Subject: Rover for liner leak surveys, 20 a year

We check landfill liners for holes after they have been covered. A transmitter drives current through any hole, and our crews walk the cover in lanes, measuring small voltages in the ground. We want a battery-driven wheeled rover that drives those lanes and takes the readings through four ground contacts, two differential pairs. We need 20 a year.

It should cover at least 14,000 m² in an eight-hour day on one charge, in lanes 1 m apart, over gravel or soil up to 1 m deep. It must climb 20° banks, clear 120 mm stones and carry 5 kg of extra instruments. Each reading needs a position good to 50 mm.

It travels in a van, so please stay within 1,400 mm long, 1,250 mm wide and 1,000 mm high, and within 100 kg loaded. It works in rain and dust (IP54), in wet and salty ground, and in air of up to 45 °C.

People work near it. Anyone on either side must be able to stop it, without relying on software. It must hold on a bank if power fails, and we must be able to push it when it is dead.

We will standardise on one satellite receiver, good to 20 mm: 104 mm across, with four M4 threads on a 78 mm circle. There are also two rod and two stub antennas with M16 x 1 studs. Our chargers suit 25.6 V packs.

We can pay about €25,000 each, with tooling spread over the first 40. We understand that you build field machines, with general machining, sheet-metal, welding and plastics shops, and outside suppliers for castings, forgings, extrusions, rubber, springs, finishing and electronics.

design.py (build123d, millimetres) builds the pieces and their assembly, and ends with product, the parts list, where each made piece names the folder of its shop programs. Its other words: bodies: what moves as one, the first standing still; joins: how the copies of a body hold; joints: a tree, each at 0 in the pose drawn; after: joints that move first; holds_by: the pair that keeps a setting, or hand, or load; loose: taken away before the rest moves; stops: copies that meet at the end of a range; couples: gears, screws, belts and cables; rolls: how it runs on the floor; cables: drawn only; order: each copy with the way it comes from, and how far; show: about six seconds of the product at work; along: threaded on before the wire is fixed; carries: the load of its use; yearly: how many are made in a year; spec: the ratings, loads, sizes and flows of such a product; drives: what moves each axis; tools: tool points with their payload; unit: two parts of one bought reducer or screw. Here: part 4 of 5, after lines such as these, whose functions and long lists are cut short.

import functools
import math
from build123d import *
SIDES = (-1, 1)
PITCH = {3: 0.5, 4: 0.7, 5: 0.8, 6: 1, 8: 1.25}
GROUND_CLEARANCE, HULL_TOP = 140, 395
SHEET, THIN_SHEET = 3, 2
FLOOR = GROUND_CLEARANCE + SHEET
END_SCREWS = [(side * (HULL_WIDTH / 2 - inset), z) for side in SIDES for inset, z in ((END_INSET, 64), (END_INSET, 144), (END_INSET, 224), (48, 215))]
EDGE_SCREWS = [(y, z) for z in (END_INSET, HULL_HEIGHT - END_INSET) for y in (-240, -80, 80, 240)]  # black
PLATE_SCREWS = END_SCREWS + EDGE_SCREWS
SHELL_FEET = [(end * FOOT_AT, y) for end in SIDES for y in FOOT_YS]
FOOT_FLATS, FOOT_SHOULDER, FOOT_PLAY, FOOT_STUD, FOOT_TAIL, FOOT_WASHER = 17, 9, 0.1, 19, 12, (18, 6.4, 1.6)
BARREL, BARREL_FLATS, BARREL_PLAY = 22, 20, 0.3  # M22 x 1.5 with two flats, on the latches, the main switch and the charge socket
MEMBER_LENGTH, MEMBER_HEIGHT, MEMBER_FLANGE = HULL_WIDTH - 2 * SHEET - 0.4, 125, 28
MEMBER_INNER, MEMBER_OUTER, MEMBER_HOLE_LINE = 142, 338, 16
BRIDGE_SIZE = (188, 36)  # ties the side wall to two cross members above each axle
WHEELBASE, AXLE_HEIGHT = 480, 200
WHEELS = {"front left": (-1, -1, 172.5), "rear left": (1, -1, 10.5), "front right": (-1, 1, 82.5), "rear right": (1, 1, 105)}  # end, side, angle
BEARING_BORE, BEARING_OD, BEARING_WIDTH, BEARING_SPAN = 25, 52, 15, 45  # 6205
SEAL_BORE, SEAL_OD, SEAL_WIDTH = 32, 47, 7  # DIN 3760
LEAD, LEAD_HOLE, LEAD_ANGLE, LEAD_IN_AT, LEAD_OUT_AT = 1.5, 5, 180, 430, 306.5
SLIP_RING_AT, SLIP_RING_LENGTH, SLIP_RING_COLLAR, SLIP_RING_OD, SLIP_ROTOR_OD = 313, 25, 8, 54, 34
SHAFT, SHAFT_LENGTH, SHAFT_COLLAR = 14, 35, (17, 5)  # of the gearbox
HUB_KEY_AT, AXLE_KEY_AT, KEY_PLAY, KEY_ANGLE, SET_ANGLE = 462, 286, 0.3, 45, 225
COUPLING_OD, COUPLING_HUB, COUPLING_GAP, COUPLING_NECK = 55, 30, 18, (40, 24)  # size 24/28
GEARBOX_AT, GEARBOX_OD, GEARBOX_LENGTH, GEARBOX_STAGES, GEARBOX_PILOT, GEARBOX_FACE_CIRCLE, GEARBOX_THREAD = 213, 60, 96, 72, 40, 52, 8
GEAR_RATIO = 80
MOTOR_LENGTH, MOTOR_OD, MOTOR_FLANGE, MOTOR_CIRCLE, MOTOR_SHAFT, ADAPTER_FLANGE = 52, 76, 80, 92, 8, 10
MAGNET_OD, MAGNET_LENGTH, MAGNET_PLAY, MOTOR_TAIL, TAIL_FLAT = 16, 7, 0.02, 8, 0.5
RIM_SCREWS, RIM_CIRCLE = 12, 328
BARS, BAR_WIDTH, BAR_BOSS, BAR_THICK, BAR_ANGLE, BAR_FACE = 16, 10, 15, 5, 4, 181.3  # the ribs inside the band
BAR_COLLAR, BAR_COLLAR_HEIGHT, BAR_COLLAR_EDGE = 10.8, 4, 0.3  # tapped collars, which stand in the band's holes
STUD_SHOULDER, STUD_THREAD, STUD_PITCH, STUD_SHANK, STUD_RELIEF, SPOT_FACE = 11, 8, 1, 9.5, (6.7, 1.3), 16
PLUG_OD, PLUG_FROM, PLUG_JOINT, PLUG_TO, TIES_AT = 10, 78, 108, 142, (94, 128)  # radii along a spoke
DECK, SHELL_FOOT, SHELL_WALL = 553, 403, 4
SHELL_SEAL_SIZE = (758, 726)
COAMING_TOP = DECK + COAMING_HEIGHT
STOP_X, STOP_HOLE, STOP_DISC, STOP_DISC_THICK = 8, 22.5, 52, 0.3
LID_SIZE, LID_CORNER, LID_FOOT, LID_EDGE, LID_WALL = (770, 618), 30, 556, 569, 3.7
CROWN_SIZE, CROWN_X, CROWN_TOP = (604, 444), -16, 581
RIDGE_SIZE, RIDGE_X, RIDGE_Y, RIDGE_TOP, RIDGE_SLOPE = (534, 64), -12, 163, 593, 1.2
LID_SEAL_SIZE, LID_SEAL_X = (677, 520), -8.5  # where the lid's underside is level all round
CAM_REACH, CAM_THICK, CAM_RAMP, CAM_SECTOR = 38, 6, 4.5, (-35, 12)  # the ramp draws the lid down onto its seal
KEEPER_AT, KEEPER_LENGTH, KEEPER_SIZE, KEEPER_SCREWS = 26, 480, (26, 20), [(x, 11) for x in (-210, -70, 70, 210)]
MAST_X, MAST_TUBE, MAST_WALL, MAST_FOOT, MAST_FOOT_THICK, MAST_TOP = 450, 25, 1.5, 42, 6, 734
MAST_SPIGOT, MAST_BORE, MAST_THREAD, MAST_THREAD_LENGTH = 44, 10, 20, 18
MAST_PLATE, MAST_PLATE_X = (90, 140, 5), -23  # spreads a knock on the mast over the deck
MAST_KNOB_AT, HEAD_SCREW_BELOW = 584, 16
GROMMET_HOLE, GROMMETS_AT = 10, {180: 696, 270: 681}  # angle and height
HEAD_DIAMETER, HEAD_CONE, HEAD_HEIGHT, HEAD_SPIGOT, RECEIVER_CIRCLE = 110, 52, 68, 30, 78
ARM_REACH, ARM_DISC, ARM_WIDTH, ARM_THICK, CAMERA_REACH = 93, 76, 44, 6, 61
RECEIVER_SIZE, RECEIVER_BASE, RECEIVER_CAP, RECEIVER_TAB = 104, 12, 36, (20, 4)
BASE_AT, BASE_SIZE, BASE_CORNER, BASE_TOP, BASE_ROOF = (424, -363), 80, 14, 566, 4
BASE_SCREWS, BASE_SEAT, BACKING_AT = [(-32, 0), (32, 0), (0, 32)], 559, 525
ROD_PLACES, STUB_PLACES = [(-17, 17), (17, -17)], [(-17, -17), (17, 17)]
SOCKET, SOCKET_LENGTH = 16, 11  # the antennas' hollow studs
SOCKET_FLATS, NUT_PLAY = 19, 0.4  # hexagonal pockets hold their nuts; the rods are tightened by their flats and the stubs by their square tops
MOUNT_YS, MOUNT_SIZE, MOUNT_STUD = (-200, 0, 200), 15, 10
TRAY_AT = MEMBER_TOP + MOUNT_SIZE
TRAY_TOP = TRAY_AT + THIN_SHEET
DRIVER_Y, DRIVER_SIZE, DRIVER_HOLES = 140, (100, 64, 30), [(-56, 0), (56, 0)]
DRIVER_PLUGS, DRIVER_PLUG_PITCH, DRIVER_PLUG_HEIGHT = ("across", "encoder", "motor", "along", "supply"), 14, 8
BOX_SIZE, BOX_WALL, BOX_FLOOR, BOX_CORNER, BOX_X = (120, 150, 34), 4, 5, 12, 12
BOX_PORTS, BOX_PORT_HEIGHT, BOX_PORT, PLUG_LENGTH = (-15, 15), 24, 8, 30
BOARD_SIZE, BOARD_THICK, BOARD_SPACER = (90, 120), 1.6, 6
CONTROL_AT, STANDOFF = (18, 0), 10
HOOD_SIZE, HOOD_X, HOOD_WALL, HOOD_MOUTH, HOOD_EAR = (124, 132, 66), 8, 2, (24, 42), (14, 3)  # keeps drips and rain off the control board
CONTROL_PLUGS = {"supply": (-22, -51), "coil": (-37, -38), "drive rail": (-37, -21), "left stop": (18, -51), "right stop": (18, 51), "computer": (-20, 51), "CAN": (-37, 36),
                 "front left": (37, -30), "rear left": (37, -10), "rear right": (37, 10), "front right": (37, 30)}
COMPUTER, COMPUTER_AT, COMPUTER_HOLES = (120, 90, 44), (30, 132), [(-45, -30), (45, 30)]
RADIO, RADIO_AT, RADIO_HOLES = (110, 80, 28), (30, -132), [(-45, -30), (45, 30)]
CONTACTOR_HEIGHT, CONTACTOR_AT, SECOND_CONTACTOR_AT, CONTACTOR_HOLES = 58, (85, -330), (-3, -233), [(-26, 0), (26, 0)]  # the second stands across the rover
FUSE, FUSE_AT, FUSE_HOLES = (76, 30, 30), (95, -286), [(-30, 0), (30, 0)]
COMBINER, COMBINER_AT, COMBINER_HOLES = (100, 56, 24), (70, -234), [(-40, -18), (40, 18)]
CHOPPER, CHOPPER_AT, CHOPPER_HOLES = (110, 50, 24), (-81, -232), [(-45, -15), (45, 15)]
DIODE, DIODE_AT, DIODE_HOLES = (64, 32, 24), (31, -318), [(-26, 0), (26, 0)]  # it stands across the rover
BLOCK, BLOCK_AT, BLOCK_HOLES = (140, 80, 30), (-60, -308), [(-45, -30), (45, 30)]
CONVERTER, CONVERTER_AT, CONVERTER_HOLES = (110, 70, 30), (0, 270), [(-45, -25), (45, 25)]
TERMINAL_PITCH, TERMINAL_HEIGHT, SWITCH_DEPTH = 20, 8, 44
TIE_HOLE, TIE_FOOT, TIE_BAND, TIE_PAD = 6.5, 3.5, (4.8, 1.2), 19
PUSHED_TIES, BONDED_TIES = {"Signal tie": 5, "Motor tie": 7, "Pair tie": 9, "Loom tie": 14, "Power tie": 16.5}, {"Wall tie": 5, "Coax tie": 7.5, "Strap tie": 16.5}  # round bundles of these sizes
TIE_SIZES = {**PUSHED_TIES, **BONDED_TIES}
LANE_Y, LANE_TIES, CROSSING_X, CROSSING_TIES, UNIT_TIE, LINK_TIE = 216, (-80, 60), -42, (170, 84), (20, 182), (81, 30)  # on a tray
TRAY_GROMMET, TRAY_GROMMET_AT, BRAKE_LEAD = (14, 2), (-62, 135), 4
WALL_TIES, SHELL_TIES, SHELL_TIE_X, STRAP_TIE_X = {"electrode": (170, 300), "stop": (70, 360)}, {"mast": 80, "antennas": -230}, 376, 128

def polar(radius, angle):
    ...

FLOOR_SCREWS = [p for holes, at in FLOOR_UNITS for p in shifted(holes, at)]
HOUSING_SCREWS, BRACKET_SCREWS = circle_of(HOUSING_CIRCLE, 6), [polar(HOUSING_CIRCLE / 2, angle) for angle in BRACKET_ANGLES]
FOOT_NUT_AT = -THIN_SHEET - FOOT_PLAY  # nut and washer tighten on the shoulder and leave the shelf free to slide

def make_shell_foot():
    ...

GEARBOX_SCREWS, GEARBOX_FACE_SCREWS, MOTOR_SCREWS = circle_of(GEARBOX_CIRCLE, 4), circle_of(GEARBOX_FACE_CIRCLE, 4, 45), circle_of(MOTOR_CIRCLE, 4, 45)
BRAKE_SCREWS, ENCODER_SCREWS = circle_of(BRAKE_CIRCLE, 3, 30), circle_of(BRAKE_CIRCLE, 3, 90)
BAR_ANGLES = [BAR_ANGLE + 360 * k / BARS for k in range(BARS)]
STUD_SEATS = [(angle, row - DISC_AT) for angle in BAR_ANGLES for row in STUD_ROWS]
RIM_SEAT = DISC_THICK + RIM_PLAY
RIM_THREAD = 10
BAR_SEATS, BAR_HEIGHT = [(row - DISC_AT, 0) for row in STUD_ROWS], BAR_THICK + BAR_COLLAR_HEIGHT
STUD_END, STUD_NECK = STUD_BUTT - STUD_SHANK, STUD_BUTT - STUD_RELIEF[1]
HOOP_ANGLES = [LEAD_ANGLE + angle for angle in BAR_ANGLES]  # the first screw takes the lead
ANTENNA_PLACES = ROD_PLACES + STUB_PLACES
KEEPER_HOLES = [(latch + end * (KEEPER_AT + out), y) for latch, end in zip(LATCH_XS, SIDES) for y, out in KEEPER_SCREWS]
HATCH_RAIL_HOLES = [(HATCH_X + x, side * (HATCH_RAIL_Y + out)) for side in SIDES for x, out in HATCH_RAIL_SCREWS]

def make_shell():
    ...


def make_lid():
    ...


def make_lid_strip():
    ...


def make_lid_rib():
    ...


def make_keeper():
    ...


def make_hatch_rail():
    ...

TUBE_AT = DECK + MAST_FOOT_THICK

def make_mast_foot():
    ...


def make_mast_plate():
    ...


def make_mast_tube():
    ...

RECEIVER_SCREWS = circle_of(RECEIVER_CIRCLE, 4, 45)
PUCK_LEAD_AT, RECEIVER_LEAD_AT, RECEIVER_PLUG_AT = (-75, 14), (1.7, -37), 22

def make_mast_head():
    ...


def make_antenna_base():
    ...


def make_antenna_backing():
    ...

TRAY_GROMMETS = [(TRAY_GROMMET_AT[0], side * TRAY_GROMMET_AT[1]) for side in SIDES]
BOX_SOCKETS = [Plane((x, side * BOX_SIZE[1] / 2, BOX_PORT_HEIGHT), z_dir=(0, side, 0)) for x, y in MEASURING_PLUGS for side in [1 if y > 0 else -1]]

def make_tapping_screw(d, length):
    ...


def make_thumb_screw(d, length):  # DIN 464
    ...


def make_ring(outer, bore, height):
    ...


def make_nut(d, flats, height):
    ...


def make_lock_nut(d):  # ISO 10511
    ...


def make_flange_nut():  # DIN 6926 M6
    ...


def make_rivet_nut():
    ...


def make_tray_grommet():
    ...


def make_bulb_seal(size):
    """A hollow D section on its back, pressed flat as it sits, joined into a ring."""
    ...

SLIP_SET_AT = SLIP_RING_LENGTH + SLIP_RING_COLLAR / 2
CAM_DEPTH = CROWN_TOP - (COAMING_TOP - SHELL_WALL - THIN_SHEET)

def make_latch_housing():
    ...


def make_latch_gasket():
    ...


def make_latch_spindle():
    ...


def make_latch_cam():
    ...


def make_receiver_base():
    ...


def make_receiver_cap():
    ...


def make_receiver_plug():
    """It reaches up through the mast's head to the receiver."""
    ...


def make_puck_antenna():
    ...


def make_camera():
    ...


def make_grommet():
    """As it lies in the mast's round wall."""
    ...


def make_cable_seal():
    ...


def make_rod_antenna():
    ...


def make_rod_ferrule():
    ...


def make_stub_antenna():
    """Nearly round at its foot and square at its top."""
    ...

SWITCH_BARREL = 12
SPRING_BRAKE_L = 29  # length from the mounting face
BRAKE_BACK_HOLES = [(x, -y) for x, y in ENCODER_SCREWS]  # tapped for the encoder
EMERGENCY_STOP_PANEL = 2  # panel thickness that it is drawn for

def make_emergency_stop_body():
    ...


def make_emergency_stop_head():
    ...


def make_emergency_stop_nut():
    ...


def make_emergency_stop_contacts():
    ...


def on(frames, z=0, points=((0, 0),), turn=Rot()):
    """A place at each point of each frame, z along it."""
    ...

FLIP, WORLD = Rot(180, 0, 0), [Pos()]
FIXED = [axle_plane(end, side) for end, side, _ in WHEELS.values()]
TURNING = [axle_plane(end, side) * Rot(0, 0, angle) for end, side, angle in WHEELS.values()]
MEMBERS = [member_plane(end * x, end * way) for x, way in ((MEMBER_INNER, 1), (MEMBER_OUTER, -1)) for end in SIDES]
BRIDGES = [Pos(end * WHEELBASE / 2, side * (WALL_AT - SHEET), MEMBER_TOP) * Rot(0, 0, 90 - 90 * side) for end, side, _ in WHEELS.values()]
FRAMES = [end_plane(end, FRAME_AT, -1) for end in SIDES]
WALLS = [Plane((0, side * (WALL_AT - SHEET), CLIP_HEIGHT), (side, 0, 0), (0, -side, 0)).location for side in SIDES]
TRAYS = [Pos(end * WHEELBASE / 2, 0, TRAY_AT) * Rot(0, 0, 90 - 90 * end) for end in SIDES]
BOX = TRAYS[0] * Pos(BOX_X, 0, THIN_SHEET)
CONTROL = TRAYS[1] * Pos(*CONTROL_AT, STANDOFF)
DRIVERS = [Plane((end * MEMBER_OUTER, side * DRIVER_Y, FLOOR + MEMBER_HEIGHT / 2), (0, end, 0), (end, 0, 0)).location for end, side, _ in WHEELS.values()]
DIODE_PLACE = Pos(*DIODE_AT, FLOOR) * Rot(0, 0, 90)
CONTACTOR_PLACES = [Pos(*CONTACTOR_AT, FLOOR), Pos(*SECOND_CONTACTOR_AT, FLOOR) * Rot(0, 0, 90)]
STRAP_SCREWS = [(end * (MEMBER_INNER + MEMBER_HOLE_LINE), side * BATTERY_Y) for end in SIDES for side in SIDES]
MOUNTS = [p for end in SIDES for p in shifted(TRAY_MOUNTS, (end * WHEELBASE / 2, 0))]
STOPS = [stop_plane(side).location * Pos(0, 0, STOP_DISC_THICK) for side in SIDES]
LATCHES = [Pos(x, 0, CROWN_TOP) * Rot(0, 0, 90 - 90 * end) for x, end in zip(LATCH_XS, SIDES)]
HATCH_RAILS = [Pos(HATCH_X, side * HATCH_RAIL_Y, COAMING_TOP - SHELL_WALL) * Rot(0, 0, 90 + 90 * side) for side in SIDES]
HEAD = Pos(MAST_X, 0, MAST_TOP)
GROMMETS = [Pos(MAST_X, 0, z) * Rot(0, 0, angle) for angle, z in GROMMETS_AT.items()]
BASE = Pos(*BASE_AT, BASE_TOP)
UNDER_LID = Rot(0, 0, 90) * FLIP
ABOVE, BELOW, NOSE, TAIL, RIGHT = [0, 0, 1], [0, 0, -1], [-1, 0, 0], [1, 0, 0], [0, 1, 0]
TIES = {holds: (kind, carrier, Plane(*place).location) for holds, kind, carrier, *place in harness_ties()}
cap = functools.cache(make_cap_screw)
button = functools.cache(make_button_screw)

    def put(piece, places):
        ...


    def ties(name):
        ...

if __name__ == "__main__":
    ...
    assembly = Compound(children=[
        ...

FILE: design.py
        *ties("Power tie"),  # Power tie
        *ties("Wall tie"),  # Wall tie
        *ties("Coax tie"),  # Coax tie
        *ties("Strap tie"),  # Strap tie
        *put(make_tray_grommet(), on(TRAYS, 0, TRAY_GROMMETS)),  # Tray grommet
        # Shell
        Pos(0, 0, HULL_TOP) * make_bulb_seal(SHELL_SEAL_SIZE),  # Shell gasket-1
        Pos() * make_shell(),  # Shell-1
        *put(make_rivet_nut(), on(WORLD, SHELL_FOOT, SHELL_FEET, FLIP)),  # Rivet nut
        *put(make_shell_foot(), on(WORLD, HULL_TOP, SHELL_FEET)),  # Shell foot
        *put(make_ring(*FOOT_WASHER), on(WORLD, HULL_TOP + FOOT_NUT_AT, SHELL_FEET, FLIP)),  # Shell washer
        *put(make_flange_nut(), on(WORLD, HULL_TOP + FOOT_NUT_AT - FOOT_WASHER[2], SHELL_FEET, FLIP)),  # Shell nut
        *put(make_keeper(), on(LATCHES, THIN_SHEET - CAM_DEPTH, [(KEEPER_AT, 0)], UNDER_LID)),  # Keeper

        *put(button(4, 12), on(WORLD, COAMING_TOP, KEEPER_HOLES)),  # Keeper screw
        *put(make_lock_nut(4), on(WORLD, CROWN_TOP - CAM_DEPTH, KEEPER_HOLES, FLIP)),  # Keeper nut
        *put(make_hatch_rail(), on(HATCH_RAILS, turn=FLIP)),  # Hatch rail
        *put(button(4, 12), on(WORLD, COAMING_TOP, HATCH_RAIL_HOLES)),  # Rail screw
        *put(make_lock_nut(4), on(WORLD, COAMING_TOP - SHELL_WALL - THIN_SHEET, HATCH_RAIL_HOLES, FLIP)),  # Rail nut
        *put(make_ring(STOP_DISC, STOP_HOLE, STOP_DISC_THICK), on(STOPS, -STOP_DISC_THICK)),  # Stop disc
        *put(make_emergency_stop_body(), STOPS),  # Stop body
        *put(make_emergency_stop_head(), STOPS),  # Stop head
        *put(make_emergency_stop_nut(), on(STOPS, EMERGENCY_STOP_PANEL - STOP_DISC_THICK - SHELL_WALL)),  # Stop nut
        *put(make_emergency_stop_contacts(), STOPS),  # Stop contacts
        # Mast and antennas
        Pos(MAST_X, 0, DECK) * make_mast_foot(),  # Mast foot-1
        Pos(MAST_X, 0, DECK - SHELL_WALL - MAST_PLATE[2]) * make_mast_plate(),  # Mast plate-1
        Pos(MAST_X, 0, DECK - SHELL_WALL - MAST_PLATE[2] - 6) * make_nut(MAST_THREAD, 26, 6),  # Mast nut-1
        Pos(MAST_X, 0, DECK + MAST_SPIGOT) * make_cable_seal(),  # Cable seal-1
        Pos(MAST_X, 0, TUBE_AT) * make_mast_tube(),  # Mast tube-1
        *put(make_grommet(), GROMMETS),  # Grommet
        Pos(MAST_X + MAST_TUBE / 2, 0, MAST_KNOB_AT) * Rot(0, 90, 0) * make_thumb_screw(5, 8),  # Mast knob-1
        HEAD * make_mast_head(),  # Mast head-1
        HEAD * Pos(MAST_TUBE / 2, 0, -HEAD_SCREW_BELOW) * Rot(0, 90, 0) * make_tapping_screw(2.9, 13),  # Head screw-1
        HEAD * Pos(0, 0, HEAD_HEIGHT) * make_receiver_base(),  # Receiver base-1
        HEAD * Pos(0, 0, HEAD_HEIGHT + RECEIVER_BASE) * make_receiver_cap(),  # Receiver cap-1
        HEAD * Pos(*RECEIVER_LEAD_AT, RECEIVER_PLUG_AT) * make_receiver_plug(),  # Receiver plug-1
        *put(cap(4, 16), on([HEAD], HEAD_HEIGHT - 10, RECEIVER_SCREWS, FLIP)),  # Receiver screw
        HEAD * Pos(-ARM_REACH, 0, HEAD_HEIGHT) * make_puck_antenna(),  # Puck antenna-1
        HEAD * Pos(-CAMERA_REACH, 0, HEAD_HEIGHT - ARM_THICK) * make_camera(),  # Camera-1
        HEAD * Pos(-CAMERA_REACH, 0, HEAD_HEIGHT) * button(4, 12),  # Camera screw-1
        Pos() * make_antenna_base(),  # Antenna base-1
        Pos() * make_antenna_backing(),  # Antenna backing-1
        *put(make_tapping_screw(4.2, 32), on([BASE], BASE_SEAT - BASE_TOP, BASE_SCREWS)),  # Base screw
        *put(make_rod_ferrule(), on([BASE], 0, ROD_PLACES)),  # Rod ferrule
        *put(make_rod_antenna(), on([BASE], 0, ROD_PLACES)),  # Rod antenna
        *put(make_stub_antenna(), on([BASE], 0, STUB_PLACES)),  # Stub antenna
        *put(make_nut(SOCKET, SOCKET_FLATS, 4), on([BASE], -BASE_ROOF - 4, ANTENNA_PLACES)),  # Antenna nut
        # Lid
        Pos(LID_SEAL_X, 0, COAMING_TOP) * make_bulb_seal(LID_SEAL_SIZE),  # Lid gasket-1
        Pos() * make_lid(),  # Lid-1
        *put(make_lid_strip(), on(WORLD, RIDGE_TOP, [(RIDGE_X, side * RIDGE_Y) for side in SIDES])),  # Lid strip
        *put(make_lid_rib(), on(LATCHES, -LID_WALL, turn=UNDER_LID)),  # Lid rib
        *put(make_latch_housing(), LATCHES),  # Latch housing
        *put(make_latch_gasket(), LATCHES),  # Latch gasket
        *put(make_nut(BARREL, 27, 5), on(LATCHES, -LID_WALL - THIN_SHEET - 5)),  # Latch nut
        *put(make_latch_spindle(), LATCHES),  # Latch spindle
        *put(make_latch_cam(), on(LATCHES, -CAM_DEPTH)),  # Latch cam
    ])


# ---------------------------------------------------------------- The product
def point(place, x=0, y=0, z=0):
    return [round(v, 3) for v in (place * Pos(x, y, z)).position]


def way(place, x=0, y=0, z=1):
    return [round(v, 4) for v in (place * Pos(x, y, z)).position - place.position]


def copies(name, count=1, group=0):
    """The copies of that name in one of several like groups."""
    return [f"{name}-{group * count + k + 1}" for k in range(count)]


def thread(d, start, end, male=False, pitch=None):
    return {"male": male, "d": d, "pitch": pitch or PITCH[d], "from": list(start), "to": list(end)}


def threads(d, points, start, end):
    return [thread(d, (x, y, start), (x, y, end)) for x, y in points]


def axial(d, pitch, start, end, male=False):
    return [thread(d, (0, 0, start), (0, 0, end), male, pitch)]


def set_thread(d, outside, bore, z):
    return [thread(d, (*polar(outside / 2, SET_ANGLE), z), (*polar(bore / 2, SET_ANGLE), z))]


def made(name, material, finish, **more):
    return {name: {"folder": name.lower().replace(" ", "_"), "material": material, "finish": finish, **more}}


def bought(name, what, material, finish, grams, **more):
    return {name: {"bought": what, "material": material, "finish": finish, "grams": grams, **more}}


SHEET_ALLOY, BAR_ALLOY, STAINLESS = "aluminium 5052-H32", "aluminium 6061-T6", "stainless steel 316"
HULL_PAINT, BLACK, ANODISED, BRIGHT, ORANGE = "#26282b paint", "#18191b plastic", "#18191b anodised aluminium", "#c9cacd stainless steel", "#f26a12"
GEARBOX = f"planetary gearbox 60 mm, three stages, {GEAR_RATIO}:1, 44 N m, 70 N m peak, keyed shaft 14, with motor adapter"
MOTOR = "brushless motor 24 V 270 W, 4000 rpm, 0.64 N m, Hall sensors"
BRAKE = "spring-applied brake 0.5 N m, 24 V, bore 8, 56 x 29, with a lockable hand release and its monitoring switch"
ENCODER = "magnetic encoder kit 56 mm, bore 8, 4096 steps"
COUPLING = "jaw coupling 24/28, bores 14 and 25 with keyways and set screws, 60 N m"
SLIP_RING = "through-bore slip ring 25 x 54, gold contacts, with a set screw and rotor leads on its end face"
LINCH_PIN = "short linch pin 4.5 x 36, its ring of 33 snaps over a shaft of 25"
STOP_BUTTON = "emergency stop button 22 mm, 30 mm head, twist release, 2 NC"
LATCH = "sealed quarter-turn latch 22 mm with flats, IP65, O-ring on its spindle, pull ring and ramped cam"
RECEIVER = "RTK satellite receiver with antenna, 12 V 2 W"
ROD_ANTENNA = "glass-fibre rod antenna 2.4 GHz, M16 stud with O-ring, lead with SMA plug"
MAIN_SWITCH = "sealed rotary battery main switch 48 V 100 A, M22 barrel with flats"
CHARGE_SOCKET = "sealed charge socket, four poles 15 A, M22 barrel with flats, with cap"
DRAIN = "breather drain M12x1.5, IP66, with O-ring and castellated nut"
BULB_SEAL = "self-adhesive hollow D seal 12 x 12, EPDM sponge, 40 N/m at a third's squeeze, bonded to a ring of {} x {}"
NYLON_TIE = {"material": "PA6", "finish": BLACK, "grams": 1.3, "flexible": True}
STANDARD = {
    "CLINCH M6": ["Frame nut", "Strap nut", "Battery stop nut"], "CLINCH M4": ["Driver nut", "Mount nut", "Hood nut"], f"STANDOFF M3x{STANDOFF}": ["Standoff"],
    "ISO7380 M6x12": ["Plate screw"], "ISO7380 M6x16": ["Clip screw"], "ISO7380 M6x10": ["Battery stop screw"], "ISO7380 M5x12": ["Bracket screw"], "ISO7380 M5x10": ["Floor screw"],
    "ISO7380 M4x8": ["Driver screw", "Box screw", "Unit screw", "Hood screw"], "ISO7380 M4x12": ["Camera screw", "Keeper screw", "Rail screw", "Guard screw"], "ISO7380 M4x6": ["Hoop screw"],
    "ISO4762 M8x25": ["Housing screw"], "ISO4762 M8x35": ["Hub screw"], "ISO4762 M6x16": ["Hub set screw", "Gearbox screw"],
    "ISO4762 M5x16": ["Motor screw", "Gearbox face screw"], "ISO4762 M5x10": ["Rim screw"], "ISO4762 M4x16": ["Receiver screw"], "ISO4762 M3x35": ["Brake screw"], "ISO4762 M3x20": ["Tab screw"], "ISO4762 M3x16": ["Encoder screw"],
    "ISO4762 M3x12": ["Measuring board screw"], "ISO4762 M3x8": ["Control board screw"], "TAPPING 2.9x13": ["Head screw"], "TAPPING 4.2x32": ["Base screw"],
    "ISO4026 M5x12": ["Coupling set screw"], "ISO4026 M3x4": ["Slip ring set screw", "Encoder set screw"],
    "ISO10511 M4": ["Tray nut", "Keeper nut", "Rail nut"], "ISO7040 M6": ["Clip nut"], "ISO7089 M8": ["Hub washer"], "BEARING 6205": ["Bearing outer ring", "Bearing inner ring"],
}
PIECES = {
    **made("Hull tub", SHEET_ALLOY, HULL_PAINT),
    **made("Cross member", SHEET_ALLOY, HULL_PAINT),
    **made("End frame", SHEET_ALLOY, HULL_PAINT),
    **made("Axle bridge", SHEET_ALLOY, HULL_PAINT),
    **made("End gasket", "foam", "black foam"),
    **made("Front plate", SHEET_ALLOY, HULL_PAINT),
    **made("Rear plate", SHEET_ALLOY, HULL_PAINT),
    **made("Motor bracket", "aluminium A356", "aluminium"),
    **made("Flange gasket", "card", "card"),  # oil-treated gasket paper
    **made("Bearing housing", BAR_ALLOY, ANODISED),
    **made("Bearing spacer", BAR_ALLOY, "aluminium"),
    **made("Axle", "stainless steel 304", "stainless steel"),
    **made("Hub", BAR_ALLOY, "#3c3d40 anodised aluminium"),
    **made("Hub insulator", "phenolic laminate", "#3a2a1c plastic"),
    **made("Bolt sleeve", "phenolic laminate", "#3a2a1c plastic"),
    **made("Spoked disc", BAR_ALLOY, ORANGE + " paint"),
    **made("Band", "PA6", "#cfd0d4 plastic"),  # cast nylon tube, conditioned before it is cut
    **made("Stud bar", STAINLESS, "#c9cacd matt stainless steel", threads=[thread(STUD_THREAD, (*seat, BAR_HEIGHT), (*seat, 0), pitch=STUD_PITCH) for seat in BAR_SEATS]),
    **made("Stud", STAINLESS, BRIGHT, threads=axial(STUD_THREAD, STUD_PITCH, STUD_END, STUD_NECK, True)),  # cold-drawn hexagon bar
    **made("Contact hoop", STAINLESS, BRIGHT),
    **made("Side pin", STAINLESS, BRIGHT),
    **made("Battery divider", SHEET_ALLOY, HULL_PAINT),
    **made("Battery mat", "foam", "black foam"),
    **made("Battery stop", SHEET_ALLOY, "aluminium"),
    **made("Battery strap", SHEET_ALLOY, "aluminium"),
    **made("Equipment tray", SHEET_ALLOY, "aluminium"),
    **made("Shield box", BAR_ALLOY, "aluminium"),
    **made("Shield cover", SHEET_ALLOY, "aluminium"),
    **made("Measuring board", "FR4", "green"),
    **made("Control board", "FR4", "green"),
    **made("Shell foot", "stainless steel 303", "stainless steel"),
    **made("Shell", "PA6", "#454a50 gloss paint"),
    **made("Mast foot", BAR_ALLOY, ANODISED),
    **made("Mast plate", BAR_ALLOY, "aluminium"),
    **made("Mast tube", "aluminium 6063-T6", ANODISED),
    **made("Mast head", "PA12", BLACK),
    **made("Antenna base", "PA12", BLACK),
    **made("Antenna backing", "PA12", BLACK),
    **made("Keeper", SHEET_ALLOY, "aluminium"),
    **made("Lid", "ASA", ORANGE + " gloss plastic"),
    **made("Lid rib", SHEET_ALLOY, "aluminium"),
    **made("Lid strip", "ASA", "#e4e0e8 plastic"),
    **made("Gearbox flange", BAR_ALLOY, "aluminium"),
    **made("Rim insert", "stainless steel 303", BRIGHT, threads=axial(5, PITCH[5], RIM_SEAT, RIM_SEAT - RIM_THREAD)),
    **made("Wrap guard", "PA12", BLACK),
    **made("Lead cover", "PA12", ORANGE + " plastic"),
    **made("Board hood", "PA12", BLACK),
    **made("Hatch rail", SHEET_ALLOY, "aluminium"),
    **{name: {"bought": what, "finish": BRIGHT} for what, names in STANDARD.items() for name in names},
    "Edge screw": {"bought": "ISO7380 M6x12", "finish": "blackened steel"},
    **bought("Rim washer", "washer BS 4320 form C M5, 12.5 x 1, stainless", "stainless steel", BRIGHT, 0.8),
    **bought("Plate spacer", "aluminium round spacer M6 x 2, plain, outside 12", "aluminium", "aluminium", 0.4),
    **bought("Shell nut", "flange nut with nylon insert DIN 6926 M6, stainless", "stainless steel", BRIGHT, 3.3, threads=axial(6, 1, 0, 7.3)),
    **bought("Shell washer", "large washer ISO7093 M6, 18 x 1.6, stainless", "stainless steel", BRIGHT, 2.8),
    **bought("Shell gasket", BULB_SEAL.format(*SHELL_SEAL_SIZE), "rubber EPDM", "black rubber", 100),
    **bought("Lid gasket", BULB_SEAL.format(*LID_SEAL_SIZE), "rubber EPDM", "black rubber", 80),
    **bought("Cable clip", "nylon P-clip 6 mm", "PA6", BLACK, 2),
    **{name: {"bought": f"push-mount cable tie {TIE_BAND[0]} for a bundle of {size}, hole {TIE_HOLE}, sheet {THIN_SHEET}", **NYLON_TIE} for name, size in PUSHED_TIES.items()},
    **{name: {"bought": f"releasable cable tie {TIE_BAND[0]} for a bundle of {size}, on a bonded base {TIE_PAD} x {TIE_PAD}", **NYLON_TIE} for name, size in BONDED_TIES.items()},
    **bought("Tray grommet", f"rubber grommet, hole {GROMMET_HOLE}, bore {BRAKE_LEAD}, sheet {THIN_SHEET}", "rubber", "black rubber", 0.7),
    **bought("Main switch", MAIN_SWITCH, "PA6", BLACK, 120, threads=axial(BARREL, 1.5, SWITCH_BARREL, 0, True)),
    **bought("Main switch nut", "panel nut M22x1.5", "brass", "nickel", 10, threads=axial(BARREL, 1.5, 0, 5)),
    **bought("Main switch knob", MAIN_SWITCH, "PA6", "red plastic", 20),
    **bought("Charge socket", CHARGE_SOCKET, "PA6", BLACK, 25, threads=axial(BARREL, 1.5, -12, 0, True)),
    **bought("Charge socket nut", CHARGE_SOCKET, "PA6", BLACK, 2, threads=axial(BARREL, 1.5, 0, 5)),
    **bought("Vent", "membrane vent M12x1.5", "PA6", BLACK, 3, threads=axial(12, 1.5, -10, 0, True)),
    **bought("Vent nut", "lock nut M12x1.5", "PA6", BLACK, 1, threads=axial(12, 1.5, 0, 5)),
    **bought("Drain", DRAIN, "brass", "nickel", 18, threads=axial(12, 1.5, -10, 0, True)),
    **bought("Drain nut", DRAIN, "brass", "nickel", 7, threads=axial(12, 1.5, 0, 6)),
    **bought("Gearbox case", GEARBOX, "steel", "black paint", 620, threads=threads(5, GEARBOX_FACE_SCREWS, 0, -GEARBOX_THREAD)),
    **bought("Gearbox adapter", GEARBOX, "aluminium", "aluminium", 215, threads=threads(5, MOTOR_SCREWS, -GEARBOX_LENGTH, ADAPTER_FLANGE - GEARBOX_LENGTH)),
    **bought("Gearbox output", GEARBOX, "steel", "steel", 420),
    **bought("Gearbox sun", GEARBOX, "steel", "steel", 65),
    **bought("Motor stator", MOTOR, "steel", "black paint", 680, threads=threads(3, BRAKE_SCREWS, -MOTOR_LENGTH, 8 - MOTOR_LENGTH)),
    **bought("Motor rotor", MOTOR, "steel", "steel", 260),
    **bought("Brake body", BRAKE, "mild steel S235", "zinc steel", 254, threads=threads(3, BRAKE_BACK_HOLES, SPRING_BRAKE_L, SPRING_BRAKE_L - 8)),
    **bought("Brake lever", BRAKE, "mild steel S235", "red paint", 28),
    **bought("Brake switch", BRAKE, "PA6", BLACK, 3),
    **bought("Brake plate", BRAKE, "mild steel S235", "grey steel", 51),
    **bought("Brake disc", BRAKE, "steel", "black", 25),
    **bought("Brake leads", BRAKE, "copper wire in silicone", "red silicone", 0.2),
    **bought("Encoder case", ENCODER, "PA6", BLACK, 30),
    **bought("Encoder magnet", ENCODER, "steel", "steel", 8, threads=set_thread(3, MAGNET_OD, MOTOR_SHAFT, MAGNET_LENGTH / 2)),
    **bought("Gearbox coupling hub", COUPLING, "sintered steel", "steel", 330, threads=set_thread(5, COUPLING_NECK[0], SHAFT, COUPLING_HUB / 2)),
    **bought("Axle coupling hub", COUPLING, "aluminium", "aluminium", 175, threads=set_thread(5, COUPLING_OD, BEARING_BORE, COUPLING_HUB / 2)),
    **bought("Coupling spider", COUPLING, "TPU", "red plastic", 20),
    **bought("Circlip", "internal circlip DIN 472 52 x 2", "spring steel", "blackened steel", 8, flexible=True),
    **bought("Shaft seal", f"rotary shaft seal {SEAL_BORE} x {SEAL_OD} x {SEAL_WIDTH}, type AS, nbr", "rubber", "black rubber", 16),
    **bought("Lead seal", "silicone single-wire seal for a bore of 5, lead 1.5", "silicone", "blue silicone", 0.2),
    **bought("Lead bush", "silicone cable bush for a bore of 5, 6.5 long", "silicone", "blue silicone", 0.1),
    **bought("Axle plug", "silicone blanking plug for a bore of 12.7", "silicone", "black silicone", 2),
    **bought("Axle circlip", "external circlip DIN 471 25 x 1.2", "spring steel", "blackened steel", 1.9, flexible=True),
    **bought("Slip ring rotor", SLIP_RING, "PA6", BLACK, 35, threads=set_thread(3, SLIP_ROTOR_OD + 6, BEARING_BORE, SLIP_SET_AT)),
    **bought("Slip ring stator", SLIP_RING, "aluminium", "aluminium", 85),
    **bought("Tab sleeve", "nylon spacer sleeve 6 x 3.2 x 10", "PA6", "white plastic", 0.3),
    **bought("Coupling key", "parallel key DIN6885 A 8 x 7 x 25, steel C45", "steel C45", "bright steel", 10),
    **bought("Hub key", "parallel key DIN6885 A 8 x 7 x 40, stainless", "stainless steel", "bright steel", 17),
    **bought("Linch pin", LINCH_PIN, "mild steel", "zinc steel", 8),
    **bought("Linch ring", LINCH_PIN, "spring steel", "zinc steel", 3, flexible=True),
    **bought("Ring terminal", "angled crimp ring terminal M4, 0.5-1.5 mm2, stainless, with an adhesive sleeve", STAINLESS, BRIGHT, 0.6),
    **bought("Wheel plug", "M8 cable plug, keyed, IP67", "PA6", BLACK, 6, threads=axial(8, 1, PLUG_JOINT + 6, PLUG_JOINT, True)),
    **bought("Wheel socket", "M8 cable socket, keyed, IP67", "PA6", BLACK, 6, threads=axial(8, 1, PLUG_JOINT, PLUG_JOINT + 7)),
    **bought("Cable tie", "cable tie 3.6 x 140, UV-proof", "PA6", ORANGE + " plastic", 0.5, flexible=True),
    **bought("Battery", "LiFePO4 battery pack 25.6 V 30 Ah 768 Wh with protection board, thermistor, fuse 60 A and fused charge contacts 15 A", "ABS", "#23324a plastic", 6000),
    **bought("Battery plug", "keyed battery plug, two poles of 60 A and two of 15 A", "PA6", "yellow plastic", 40),
    **bought("Strap screw", "star knob 32 on a long neck, stud M6x10 with a locking patch", "PA6-GF30", BLACK, 24, threads=axial(6, 1, 0, -10, True)),
    **bought("Contactor", "sealed DC contactor 100 A, coil 24 V, with a mirror contact", "PA6", BLACK, 190, threads=threads(5, CONTACTOR_HOLES, 0, 9)),
    **bought("Main fuse", "bolt-in fuse 60 A 32 V in its holder", "PA6", BLACK, 80, threads=threads(5, FUSE_HOLES, 0, 9)),
    **bought("Battery combiner", "dual ideal-diode battery combiner 24 V, 2 x 80 A", "aluminium", "dark grey paint", 160, threads=threads(5, COMBINER_HOLES, 0, 9)),
    **bought("Brake chopper", "brake chopper 30 V with its resistor, 200 W on a metal plate", "aluminium", "aluminium", 220, threads=threads(5, CHOPPER_HOLES, 0, 9)),
    **bought("Blocking diode", "ideal-diode module 24 V 80 A, blocks 60 V", "aluminium", "dark grey paint", 80, threads=threads(5, DIODE_HOLES, 0, 9)),
    **bought("Fuse block", "blade fuse block 100 A with two feeds and a negative bus, 5 x 20 A, 2 x 7.5 A, 2 A", "PC", "dark grey plastic", 220, threads=threads(5, BLOCK_HOLES, 0, 9)),
    **bought("Converter", "DC/DC converter 24 V to 12 V 5 A", "aluminium", "aluminium", 260, threads=threads(5, CONVERTER_HOLES, 0, 9)),
    **bought("Motor driver", "brushless motor driver 24 V, 15 A, 30 A peak, CAN and encoder input", "aluminium", "#1d3d6b paint", 240),
    **bought("Rubber mount", "rubber buffer mount 15 x 15 M4, two studs 10 mm", "steel", "black rubber", 8.2,
             threads=axial(4, 0.7, 0, -MOUNT_STUD, True) + axial(4, 0.7, MOUNT_SIZE, MOUNT_SIZE + MOUNT_STUD, True)),
    **bought("Board spacer", "nylon spacer sleeve 6 x 3.2 x 6", "PA6", "white plastic", 0.2),
    **bought("Panel socket", "M8 panel socket, keyed, shielded", "brass", "nickel", 5, threads=axial(BOX_PORT, 1, -BOX_WALL - 2, 0, True) + axial(BOX_PORT, 1, 11, 4, True)),
    **bought("Panel plug", "M8 cable plug, keyed, shielded", "PA6", BLACK, 6, threads=axial(BOX_PORT, 1, 4, 11)),
    **bought("Computer", "fanless logging computer 12 V 10 W with inertial sensor", "aluminium", "dark grey paint", 500, threads=threads(4, COMPUTER_HOLES, 0, 9)),
    **bought("Radio", "data radio and remote-control receiver 12 V 4 W", "aluminium", "aluminium", 260, threads=threads(4, RADIO_HOLES, 0, 9)),
    **bought("Rivet nut", "closed-end blind rivet nut M6, flat head, sheet 3-5.5, steel", "zinc steel", "zinc steel", 5.8, threads=axial(6, 1, -10, -19.5)),
    **bought("Stop disc", "yellow legend disc for a 22 mm emergency stop button", "PVC", "#f2c81e plastic", 2),
    **bought("Stop body", STOP_BUTTON, "PA6", "#f2c81e plastic", 14, threads=axial(22, 1.5, -13, -0.5, True)),
    **bought("Stop head", STOP_BUTTON, "PA6", "#d01f26 plastic", 9),
    **bought("Stop nut", STOP_BUTTON, "PA6", "grey plastic", 4, threads=axial(22, 1.5, -8, -2)),
    **bought("Stop contacts", STOP_BUTTON, "PA6", "grey plastic", 28),
    **bought("Mast nut", "lock nut M20x1.5", "stainless steel", "stainless steel", 12, threads=axial(MAST_THREAD, 1.5, 0, 6)),
    **bought("Mast knob", "thumb screw DIN 464 M5x8 with a locking patch, black", "stainless steel", "blackened steel", 12, threads=axial(5, 0.8, 0, -8, True)),
    **bought("Grommet", "rubber grommet, hole 10, bore 7, wall 1.5, bent to the tube", "rubber", "black rubber", 0.7, flexible=True),
    **bought("Cable seal", "split sealing insert 10 mm for three cables of 3 mm", "rubber", "black rubber", 1.5),
    **bought("Receiver base", RECEIVER, "PC", BLACK, 170, threads=threads(4, RECEIVER_SCREWS, 0, 8)),
    **bought("Receiver cap", RECEIVER, "PC", "#dcdee6 plastic", 110),
    **bought("Receiver plug", "sealed push-pull plug, keyed, six poles", "PA6", BLACK, 6),
    **bought("Puck antenna", "self-adhesive puck antenna, 56 mm", "ABS", BLACK, 45),
    **bought("Camera", "sealed miniature camera 5 V 1 W on a swivel foot", "aluminium", "black paint", 25, threads=axial(4, 0.7, 0, -8)),
    **bought("Rod ferrule", ROD_ANTENNA, "brass", "nickel", 55, threads=axial(SOCKET, 1, -SOCKET_LENGTH, 0, True)),
    **bought("Rod antenna", ROD_ANTENNA, "PA6-GF30", "#eef0f2 plastic", 60),
    **bought("Stub antenna", "stub antenna 868 MHz, M16 stud with O-ring, lead with SMA plug", "ABS", BLACK, 55, threads=axial(SOCKET, 1, -SOCKET_LENGTH, 0, True)),
    **bought("Antenna nut", "lock nut M16x1", "brass", "nickel", 4, threads=axial(SOCKET, 1, 0, 4)),
    **bought("Latch housing", LATCH, "zinc", "black paint", 35, threads=axial(BARREL, 1.5, -16, 0, True)),
    **bought("Latch gasket", "flat EPDM gasket 28 x 2 for a quarter-turn latch of 22 with flats", "rubber EPDM", "black rubber", 0.6),
    **bought("Latch nut", LATCH, "steel", "zinc steel", 9, threads=axial(BARREL, 1.5, 0, 5)),
    **bought("Latch spindle", LATCH, "zinc", "black paint", 30),
    **bought("Latch cam", LATCH, "steel", "zinc steel", 25),
}

# What turns with each wheel and with each motor: name and count
WHEEL_PARTS = {
    **dict.fromkeys(("Axle", "Gearbox output", "Gearbox coupling hub", "Coupling spider", "Axle coupling hub", "Coupling key", "Bearing spacer", "Lead seal", "Lead bush", "Axle plug", "Axle circlip", "Slip ring rotor", "Slip ring set screw",
                     "Hub key", "Hub", "Hub insulator", "Spoked disc", "Linch pin", "Linch ring", "Band", "Contact hoop", "Ring terminal", "Wheel socket", "Wheel plug", "Wrap guard", "Lead cover"), 1),
    "Coupling set screw": 2, "Guard screw": 2, "Bearing inner ring": 2, "Cable tie": len(TIES_AT), "Bolt sleeve": 4, "Hub washer": 4, "Hub screw": 4, "Hub set screw": 4,
    "Stud": len(STUD_SEATS), "Stud bar": BARS, "Side pin": BARS, "Hoop screw": BARS, "Rim screw": RIM_SCREWS, "Rim insert": RIM_SCREWS, "Rim washer": RIM_SCREWS,
}
ROTOR_PARTS = ("Motor rotor", "Gearbox sun", "Brake disc", "Encoder magnet", "Encoder set screw")
ENDS, FLANKS = ("front", "rear"), ("left", "right")
BODIES = {
    "hull": ["Hull tub-1"],
    **{f"{name} wheel": [c for part, count in WHEEL_PARTS.items() for c in copies(part, count, i)] for i, name in enumerate(WHEELS)},
    **{f"{name} rotor": [f"{part}-{i}" for part in ROTOR_PARTS] for i, name in enumerate(WHEELS, 1)},
    **{f"{name} release": [f"Brake lever-{i}"] for i, name in enumerate(WHEELS, 1)},
    "main switch": ["Main switch knob-1"],
    "lid": ["Lid-1", *copies("Lid strip", 2), *copies("Lid rib", 2), *copies("Latch housing", 2), *copies("Latch gasket", 2), *copies("Latch nut", 2)],
    **{f"{end} latch": [f"Latch spindle-{i}", f"Latch cam-{i}"] for i, end in enumerate(ENDS, 1)},
    **{f"{flank} stop": [f"Stop head-{i}"] for i, flank in enumerate(FLANKS, 1)},
}


def drive_joins(i):
    n = i + 1
    return [
        *([f"Axle-{n}", ring, "press"] for ring in copies("Bearing inner ring", 2, i)),
        *([f"Bearing housing-{n}", c, "press"] for c in (*copies("Bearing outer ring", 2, i), f"Shaft seal-{n}")),
        [f"Motor rotor-{n}", f"Gearbox sun-{n}", "press"],
        [f"Linch ring-{n}", f"Axle-{n}", "snap"], *([f"{seal}-{n}", f"Axle-{n}", "press"] for seal in ("Lead seal", "Lead bush", "Axle plug")),
        *([pin, bar, "weld"] for pin, bar in zip(copies("Side pin", BARS, i), copies("Stud bar", BARS, i))),  # butt-welded over the whole face
        *([insert, f"Band-{n}", "press"] for insert in copies("Rim insert", RIM_SCREWS, i)),  # pushed home to their flanges
        *([tie, f"{part}-{n}", "tie"] for tie in copies("Cable tie", len(TIES_AT), i) for part in ("Spoked disc", "Lead cover")),
    ]


TIE_COPIES = [(f"{name}-{n}", *tie) for name in TIE_SIZES for n, tie in enumerate((tie for tie in TIES.values() if tie[0] == name), 1)]
MEMBER_NUTS = [[nut for nut, (x, _) in zip(copies("Mount nut", len(MOUNTS)) + copies("Strap nut", 4), MOUNTS + STRAP_SCREWS) if abs(x - member.position.X) < MEMBER_FLANGE] for member in MEMBERS]
DRIVER_NUTS = [[], [], *(copies("Driver nut", 2, i) + copies("Driver nut", 2, i + 2) for i in range(2))]
# The sheet pieces that take clinch nuts, with the side from which these are pressed in
CLINCHED = {
    **{f"Cross member-{i + 1}": [(MEMBER_NUTS[i], BELOW), (DRIVER_NUTS[i], way(member))] for i, member in enumerate(MEMBERS)},
    **{f"End frame-{i + 1}": [(copies("Frame nut", len(PLATE_SCREWS), i), way(frame))] for i, frame in enumerate(FRAMES)},
    **{f"Battery stop-{i + 1}": [(copies("Battery stop nut", 2, i), ABOVE)] for i in range(2)},
}
# Screws in metal threads go in with medium threadlocker; those that pass through hull or shell are bedded in sealant.
# The electrode's current passes through bare faces that are screwed tight (stud on bar, bar on hoop, hoop on terminal), not through threads.
JOINS = [
    *([c, "Hull tub-1", "weld"] for c in copies("End frame", 2)),  # TIG, tight all round
    *([c, "Hull tub-1", "weld"] for c in copies("Cross member", 4) + copies("Axle bridge", 4) + ["Battery divider-1"]),  # TIG, stitched
    *([f"Axle bridge-{i + 1}", f"Cross member-{i % 2 + k}", "weld"] for i in range(4) for k in (1, 3)),
    *([nut, piece, "press"] for piece, groups in CLINCHED.items() for nuts, _ in groups for nut in nuts),
    *(join for i in range(4) for join in drive_joins(i)),
    *([f"Battery plug-{n}", f"Battery-{n}", "press"] for n in (1, 2)), ["Receiver plug-1", "Receiver base-1", "press"],  # pushed in and latched, undone by hand
    *([c, "Equipment tray-2", "press"] for c in copies("Standoff", 4) + copies("Hood nut", 2)),
    *([nut, "Shell-1", "crimp"] for nut in copies("Rivet nut", len(SHELL_FEET))),
    *([c, "Lid-1", "glue"] for c in copies("Lid strip", 2) + copies("Lid rib", 2)),
    *([f"Rod antenna-{n}", f"Rod ferrule-{n}", "glue"] for n in (1, 2)),
    *([f"Battery-{n}", f"Battery mat-{n}", "rests"] for n in (1, 2)),  # its strap presses it down, between stops that leave 1.5 to each side
    *([mat, "Hull tub-1", "glue"] for mat in copies("Battery mat", 2)),
    *([grommet, "Mast tube-1", "snap"] for grommet in copies("Grommet", 2)),
    *([grommet, f"Equipment tray-{i + 1}", "snap"] for i in range(2) for grommet in copies("Tray grommet", 2, i)),
    *([tie, carrier, "glue" if kind in BONDED_TIES else "snap"] for tie, kind, carrier, _ in TIE_COPIES),
    ["Cable seal-1", "Mast foot-1", "press"], ["Puck antenna-1", "Mast head-1", "glue"], ["Shell gasket-1", "Hull tub-1", "glue"],
    *([c, "Shell-1", "glue"] for c in ("Antenna base-1", "Antenna backing-1", "Mast plate-1", "Lid gasket-1")),
]


def step(names, source=None, travel=40):
    names = [names] if isinstance(names, str) else names
    return {"put": names, "from": source, "travel": travel} if source else {"put": names}

def drive_steps(i):
    """The motor group goes in from above and the axle cartridge from outside; both are screwed from outside."""
    n, out, into, sideways = i + 1, way(FIXED[i]), way(FIXED[i], z=-1), way(TURNING[i], *polar(1, SET_ANGLE), 0)

    def of(*names):
        return [f"{name}-{n}" for name in names]

    outer, inner = ([f"Bearing outer ring-{2 * i + k}", f"Bearing inner ring-{2 * i + k}"] for k in (1, 2))
    return [
        {"group": f"motor {n}", "steps": [
            step(of("Gearbox case", "Gearbox adapter", "Gearbox output", "Gearbox sun")), step(of("Gearbox flange"), out), step(copies("Gearbox face screw", 4, i), out),
            step(of("Gearbox coupling hub"), out), step(f"Coupling set screw-{2 * i + 1}", sideways, 20), step(of("Coupling spider"), out),
            step(of("Motor bracket"), out, 70), step(copies("Gearbox screw", 4, i), into, 120), step(of("Motor stator", "Motor rotor"), into), step(copies("Motor screw", 4, i), into, 70),
            step(of("Brake body", "Brake plate", "Brake disc", "Brake leads", "Brake lever", "Brake switch"), into, 50), step(copies("Brake screw", 3, i), into, 60),
            step(of("Encoder magnet"), into), step(of("Encoder set screw"), way(FIXED[i], *polar(1, SET_ANGLE), 0)), step(of("Encoder case"), into), step(copies("Encoder screw", 3, i), into)]},
        {"put": [f"@motor {n}"], "path": [way(FIXED[i], z=-BRIDGE_SIZE[1] - 2), [0, 0, 300]]}, step(copies("Bracket screw", len(BRACKET_SCREWS), i), out),
        {"group": f"axle {n}", "steps": [
            step(of("Bearing housing")), step(outer, into, 90), step(of("Axle"), out, 180), step(of("Shaft seal"), out, 110),
            step(of("Bearing spacer"), into, 150), step(inner, into, 110), step(of("Circlip"), into, 90), step(of("Axle circlip"), into, 90),
            step(of("Slip ring rotor", "Slip ring stator"), into, 80), step(of("Slip ring set screw"), sideways), step(of("Tab sleeve"), ABOVE), step(of("Tab screw"), into, 90),
            step(of("Lead bush", "Lead seal"), way(TURNING[i], *polar(1, LEAD_ANGLE), 0)), step(of("Axle plug"), out),  # with the rotor's lead drawn through the axle
            step(of("Coupling key"), way(TURNING[i], *polar(1, KEY_ANGLE), 0)), step(of("Axle coupling hub"), into), step(f"Coupling set screw-{2 * i + 2}", sideways), step(of("Flange gasket"), into, 150)]},
        step(f"@axle {n}", out, 150), step(copies("Housing screw", len(HOUSING_SCREWS), i), out),
    ]


def wheel_steps(i):
    n, out, into, studs, bars = i + 1, way(FIXED[i]), way(FIXED[i], z=-1), copies("Stud", len(STUD_SEATS), i), copies("Stud bar", BARS, i)

    def away(angle, far=1):
        return way(TURNING[i], *polar(far, angle), 0)

    return [
        *({"group": bar.lower(), "steps": [step(bar), step(pin, out, 10)]} for bar, pin in zip(bars, copies("Side pin", BARS, i))),
        {"group": f"wheel {n}", "steps": [
            step(f"Band-{n}"), step(copies("Rim insert", RIM_SCREWS, i), into, 50),
            *({"put": [f"@{bar.lower()}"], "path": [away(angle, -BAR_COLLAR_HEIGHT - 0.4), way(FIXED[i], z=120)]} for bar, angle in zip(bars, BAR_ANGLES)),
            step(f"Spoked disc-{n}", out, 100), *(step(copies(name, RIM_SCREWS, i), out, 110) for name in ("Rim washer", "Rim screw")),
            step(f"Contact hoop-{n}", into), step(f"Ring terminal-{n}", into), *(step(c, away(angle, -1), 35) for c, angle in zip(copies("Hoop screw", BARS, i), HOOP_ANGLES)),
            *(step(studs[3 * k:3 * k + 3], away(angle), 14) for k, angle in enumerate(BAR_ANGLES)),
            step(f"Hub insulator-{n}", into, 60), step(f"Hub-{n}", into, 90),
            *(step(copies(name, 4, i), out, 120) for name in ("Bolt sleeve", "Hub washer", "Hub screw")),
            step(f"Wrap guard-{n}", into), step(copies("Guard screw", 2, i), into), step(f"Wheel socket-{n}", into)]},
        step(f"Hub key-{n}", away(KEY_ANGLE), 20), step(f"@wheel {n}", out, 110),
        *(step(c, away(90 * k), 20) for k, c in enumerate(copies("Hub set screw", 4, i))), step(f"Linch pin-{n}", away(KEY_ANGLE), 45), step(f"Linch ring-{n}", out),
        {"put": [f"Wheel plug-{n}"], "path": [away(LEAD_ANGLE, -8), way(FIXED[i], z=-40)]},
        {"put": [f"Lead cover-{n}"], "path": [way(FIXED[i], z=-39), away(LEAD_ANGLE, 140)]}, {"put": copies("Cable tie", len(TIES_AT), i), "in_place": "tied"},
    ]


def tie_steps(*carriers):
    return [step(tie, way(place), 15) for tie, _, carrier, place in TIE_COPIES if carrier.startswith(carriers)]


def stop_steps(i):
    n, out, into = i + 1, way(STOPS[i]), way(STOPS[i], z=-1)
    return [step(f"Stop disc-{n}", out), step([f"Stop body-{n}", f"Stop head-{n}"], out), step(f"Stop nut-{n}", into, 20), step(f"Stop contacts-{n}", into, 20)]


ORDER = [
    *({"group": piece.lower(), "steps": [step(piece), *(step(nuts, source, 12) for nuts, source in groups if nuts)]} for piece, groups in CLINCHED.items()),
    step("Hull tub-1"), step("Battery divider-1", ABOVE, 280), step("@cross member-1", NOSE, 300), step("@cross member-2", TAIL, 300),
    step("@cross member-3", NOSE, 100), step("@cross member-4", TAIL, 100), *({"put": [c], "path": [way(f, 0, -50, 0), [0, 0, 150]]} for c, f in zip(copies("Axle bridge", 4), BRIDGES)),
    step("@end frame-1", NOSE, 60), step("@end frame-2", TAIL, 60),
    *(s for i in range(4) for s in drive_steps(i)),
    *(s for i, f in enumerate(DRIVERS) for s in (step(f"Motor driver-{i + 1}", way(f), 70), step(copies("Driver screw", 2, i), way(f), 70))),
    *(s for i, f in enumerate(WALLS) for s in (step(f"Cable clip-{i + 1}", way(f)), step(f"Clip screw-{i + 1}", way(f, z=-1)), step(f"Clip nut-{i + 1}", way(f)))),
    step("@battery stop-1", ABOVE, 280), step("@battery stop-2", ABOVE, 280),
    step(copies("Battery stop screw", 4), BELOW), step([*copies("Battery mat", 2), *copies("Contactor", 2), "Main fuse-1", "Battery combiner-1", "Brake chopper-1", "Blocking diode-1", "Fuse block-1", "Converter-1"], ABOVE, 280),
    step([*copies("Floor screw", len(FLOOR_SCREWS)), "Drain-1"], BELOW), step("Drain nut-1", ABOVE, 280),
    *tie_steps("Cross member", "Hull tub"), step(copies("Rubber mount", len(MOUNTS)), ABOVE, 160),
    {"group": "front tray", "steps": [
        step("Shield box-1"), *(step(f"Panel socket-{k}", way(BOX * plane.location)) for k, plane in enumerate(BOX_SOCKETS, 1)), step(copies("Board spacer", 4), ABOVE),
        step("Measuring board-1", ABOVE), step(copies("Measuring board screw", 4), ABOVE), step("Shield cover-1", ABOVE), step(copies("Box screw", 4), ABOVE),
        step("Equipment tray-1", BELOW), step(copies("Box screw", 4, 1), BELOW), step(copies("Tray grommet", 2), ABOVE), *tie_steps("Equipment tray-1")]},
    {"group": "rear tray", "steps": [
        step("Equipment tray-2"), step(copies("Standoff", 4) + copies("Hood nut", 2), BELOW), step(["Control board-1", "Computer-1", "Radio-1"], ABOVE),
        step(copies("Control board screw", 4), ABOVE), step(copies("Unit screw", 4), BELOW), step(copies("Tray grommet", 2, 1), ABOVE), *tie_steps("Equipment tray-2")]},
    step("@front tray", ABOVE, 130), step("@rear tray", ABOVE, 130), step(copies("Tray nut", len(MOUNTS)), ABOVE), step("Board hood-1", ABOVE, 120), step(copies("Hood screw", 2), ABOVE, 120),
    *(step(f"Panel plug-{k}", way(BOX * plane.location), 15) for k, plane in enumerate(BOX_SOCKETS, 1)),
    {"group": "rear plate", "steps": [
        step("Rear plate-1"), step("Main switch-1", NOSE), step(["Main switch nut-1", "Charge socket-1", "Vent-1"], TAIL), step("Main switch knob-1", TAIL), step(["Charge socket nut-1", "Vent nut-1"], NOSE)]},
    *(s for i, (plate, source) in enumerate((("Front plate-1", NOSE), ("@rear plate", TAIL))) for s in (
        step(f"End gasket-{i + 1}", source), step(copies("Plate spacer", len(PLATE_SCREWS), i), source, 10), step(plate, source, 60),
        step(copies("Plate screw", len(END_SCREWS), i) + copies("Edge screw", len(EDGE_SCREWS), i), source))),
    {"group": "antennas", "steps": [
        step("Antenna base-1"), step(copies("Antenna nut", 4), BELOW), *(step([f"Rod ferrule-{n}", f"Rod antenna-{n}"], ABOVE) for n in (1, 2)), step(copies("Stub antenna", 2), ABOVE)]},
    {"group": "mast", "steps": [
        step("Mast head-1"), step("Camera-1", BELOW, 8), step("Camera screw-1", ABOVE), step("Puck antenna-1", ABOVE), step(["Receiver base-1", "Receiver cap-1"], ABOVE),
        step(copies("Receiver screw", 4), BELOW), step("Receiver plug-1", BELOW, 60), step("Mast tube-1", BELOW), step("Head screw-1", TAIL),
        *(step(f"Grommet-{n}", way(place, 1, 0, 0), 12) for n, place in enumerate(GROMMETS, 1))]},
    {"group": "lid", "steps": [
        step("Lid-1"), step(copies("Lid strip", 2), ABOVE), step(copies("Lid rib", 2), BELOW), step(copies("Latch gasket", 2), ABOVE),
        *(step([f"Latch housing-{n}", f"Latch spindle-{n}"], ABOVE) for n in (1, 2)), step(copies("Latch nut", 2), BELOW)]},
    {"group": "shell", "steps": [
        step("Shell-1"), *(step(copies(name, len(SHELL_FEET)), BELOW) for name in ("Rivet nut", "Shell foot")), *stop_steps(0), *stop_steps(1),
        step(copies("Keeper", 2), BELOW, 180), step(copies("Keeper screw", len(KEEPER_HOLES)), ABOVE), step(copies("Keeper nut", len(KEEPER_HOLES)), BELOW, 180),
        step(copies("Hatch rail", 2), BELOW, 180), step(copies("Rail screw", len(HATCH_RAIL_HOLES)), ABOVE), step(copies("Rail nut", len(HATCH_RAIL_HOLES)), BELOW, 180),
        *({"put": [c], "path": [[0, 0, 5], [-80, 0, 0], [0, 0, -150]]} for c in copies("Coax tie", len(SHELL_TIES))),
        step("Lid gasket-1", ABOVE), step("Mast foot-1", ABOVE), step("Cable seal-1", ABOVE),
        *({"put": [c], "path": [[0, 0, -25], [-250, 0, 0], [0, 0, -150]]} for c in ("Mast plate-1", "Mast nut-1")),
        {"put": ["Antenna backing-1"], "path": [[0, 0, -30], [-250, 150, 0], [0, 0, -150]]},
        step("@lid", ABOVE, 50), *({"put": [c], "path": [[0, 0, -CAM_THICK - 0.5], way(place, -25, 0, 0), [0, 0, -200]]} for c, place in zip(copies("Latch cam", 2), LATCHES)),
        step("@antennas", ABOVE), step(copies("Base screw", 3), ABOVE), step("@mast", ABOVE, 60), step("Mast knob-1", TAIL, 15)]},
    step(copies("Battery", 2), ABOVE, 280), step(copies("Battery strap", 2), ABOVE, 150), step(copies("Strap screw", 4), ABOVE, 160), step(copies("Battery plug", 2), ABOVE, 130), *tie_steps("Battery strap"),
    step("Shell gasket-1", ABOVE), step("@shell", ABOVE, 60), *(step(copies(name, len(SHELL_FEET)), BELOW, 20) for name in ("Shell washer", "Shell nut")),
    *(s for i in range(4) for s in wheel_steps(i)),
]


# ---------------------------------------------------------------- Cables
BEND = 3.5  # diameters


def cable(d, finish, *route, body="hull"):
    """Straight runs between corners and ties, and a bend at each corner."""
    corners = []
    for station in route:
        corners += station(d, corners[-1]) if callable(station) else [Vector(*station)]
    runs = [(b - a).normalized() for a, b in zip(corners, corners[1:])]
    through = [(corners[0], runs[0])]
    for corner, before, after in zip(corners[1:], runs, runs[1:]):
        lead = BEND * d * math.tan(math.radians(before.get_angle(after) / 2))
        through += [(corner - before * lead, before), (corner + after * lead, after)] * (lead > 0.01)
    through.append((corners[-1], runs[-1]))
    return {"d": d, "finish": finish, "through": [[body, [round(v, 2) for v in at], [round(v, 4) for v in run]] for at, run in through]}


def tied(holds, angle=None, straight=(BEND, BEND)):
    """The two corners, so many diameters before and behind a tie, that lead a cable through it: in its middle, or at an angle up from its left."""
    kind, _, place = TIES[holds]
    r, along, up = TIE_SIZES[kind] / 2, Vector(*way(place, 1, 0, 0)), Vector(*way(place))

    def corners(d, start):
        ahead = along if along.dot(place.position - start) > 0 else -along
        left, high = (0, 0) if angle is None else polar(r - d / 2, angle)
        at = place.position + up.cross(ahead) * left + up * (TIE_FOOT + r + high)
        return [at + ahead * side * (run * d + TIE_BAND[0] / 2) for side, run in zip(SIDES, straight)]

    return corners


def rise(start, height, *via):
    """The corners of a cable that leaves a terminal upward and goes on level."""
    return [start, *((x, y, height) for x, y, *_ in (start, *via))]


def fall(end, height, *via):
    return rise(end, height, *via[::-1])[::-1]


def hop(d, finish, start, end, height, *via):
    return cable(d, finish, *rise(start, height, *via, end), end)


def terminal(place, size, column, row=0):
    return point(place, column * TERMINAL_PITCH, row * TERMINAL_PITCH, size[2] + TERMINAL_HEIGHT)


def driver_plug(end, side, name):
    along = (DRIVER_PLUGS.index(name) - (len(DRIVER_PLUGS) - 1) / 2) * DRIVER_PLUG_PITCH
    return end * DRIVER_X, side * (DRIVER_Y + along), FLOOR + MEMBER_HEIGHT / 2 + DRIVER_SIZE[1] / 2 + DRIVER_PLUG_HEIGHT


def control_plug(name):
    return point(CONTROL, *CONTROL_PLUGS[name], BOARD_THICK)


RED, BLUE, GREY, SHEATH = "red rubber", "blue rubber", "grey rubber", "black rubber"
MAIN_LEAD, GENTLE = 8, (1.5, 1.5)  # 16 mm2
DRIVER_X, UNDER_TRAY, OVER_TRAY, UNDER_HOOD = MEMBER_OUTER + DRIVER_SIZE[2] / 2, TRAY_AT - 8, TRAY_TOP + 20, TRAY_TOP + HOOD_SIZE[2] - 8
fuse = functools.partial(terminal, Pos(*FUSE_AT, FLOOR), FUSE)
combiner = functools.partial(terminal, Pos(*COMBINER_AT, FLOOR), COMBINER)
chopper = functools.partial(terminal, Pos(*CHOPPER_AT, FLOOR), CHOPPER)
diode = functools.partial(terminal, DIODE_PLACE, DIODE)
block = functools.partial(terminal, Pos(*BLOCK_AT, FLOOR), BLOCK)
contactor, second_contactor = (functools.partial(terminal, place, (0, 0, CONTACTOR_HEIGHT)) for place in CONTACTOR_PLACES)
converter = functools.partial(terminal, Pos(*CONVERTER_AT, FLOOR), CONVERTER)
computer = functools.partial(terminal, TRAYS[1] * Pos(*COMPUTER_AT, THIN_SHEET), COMPUTER)
radio = functools.partial(terminal, TRAYS[1] * Pos(*RADIO_AT, THIN_SHEET), RADIO)


def loom(side, angle, first=0, twist=0):
    """Through the rear tray's three ties on that side, to the hood's mouth. The right loom mirrors the left."""
    angles = [None if angle is None else 90 + side * (90 - angle + turn) for turn in (0, 0, twist)]
    return [tied(("lane", 1, side), angles[0], (BEND, 2)), *(tied(("crossing", side, k), angles[k + 1], GENTLE) for k in range(2))][first:]


def under_hood(name, height):
    """From the loom up over the board's edge and down into that plug."""
    plug = control_plug(name)
    return fall(plug, height, *[(WHEELBASE / 2 + CROSSING_X + 2, plug[1])] * (CONTROL_PLUGS[name][0] > -30))
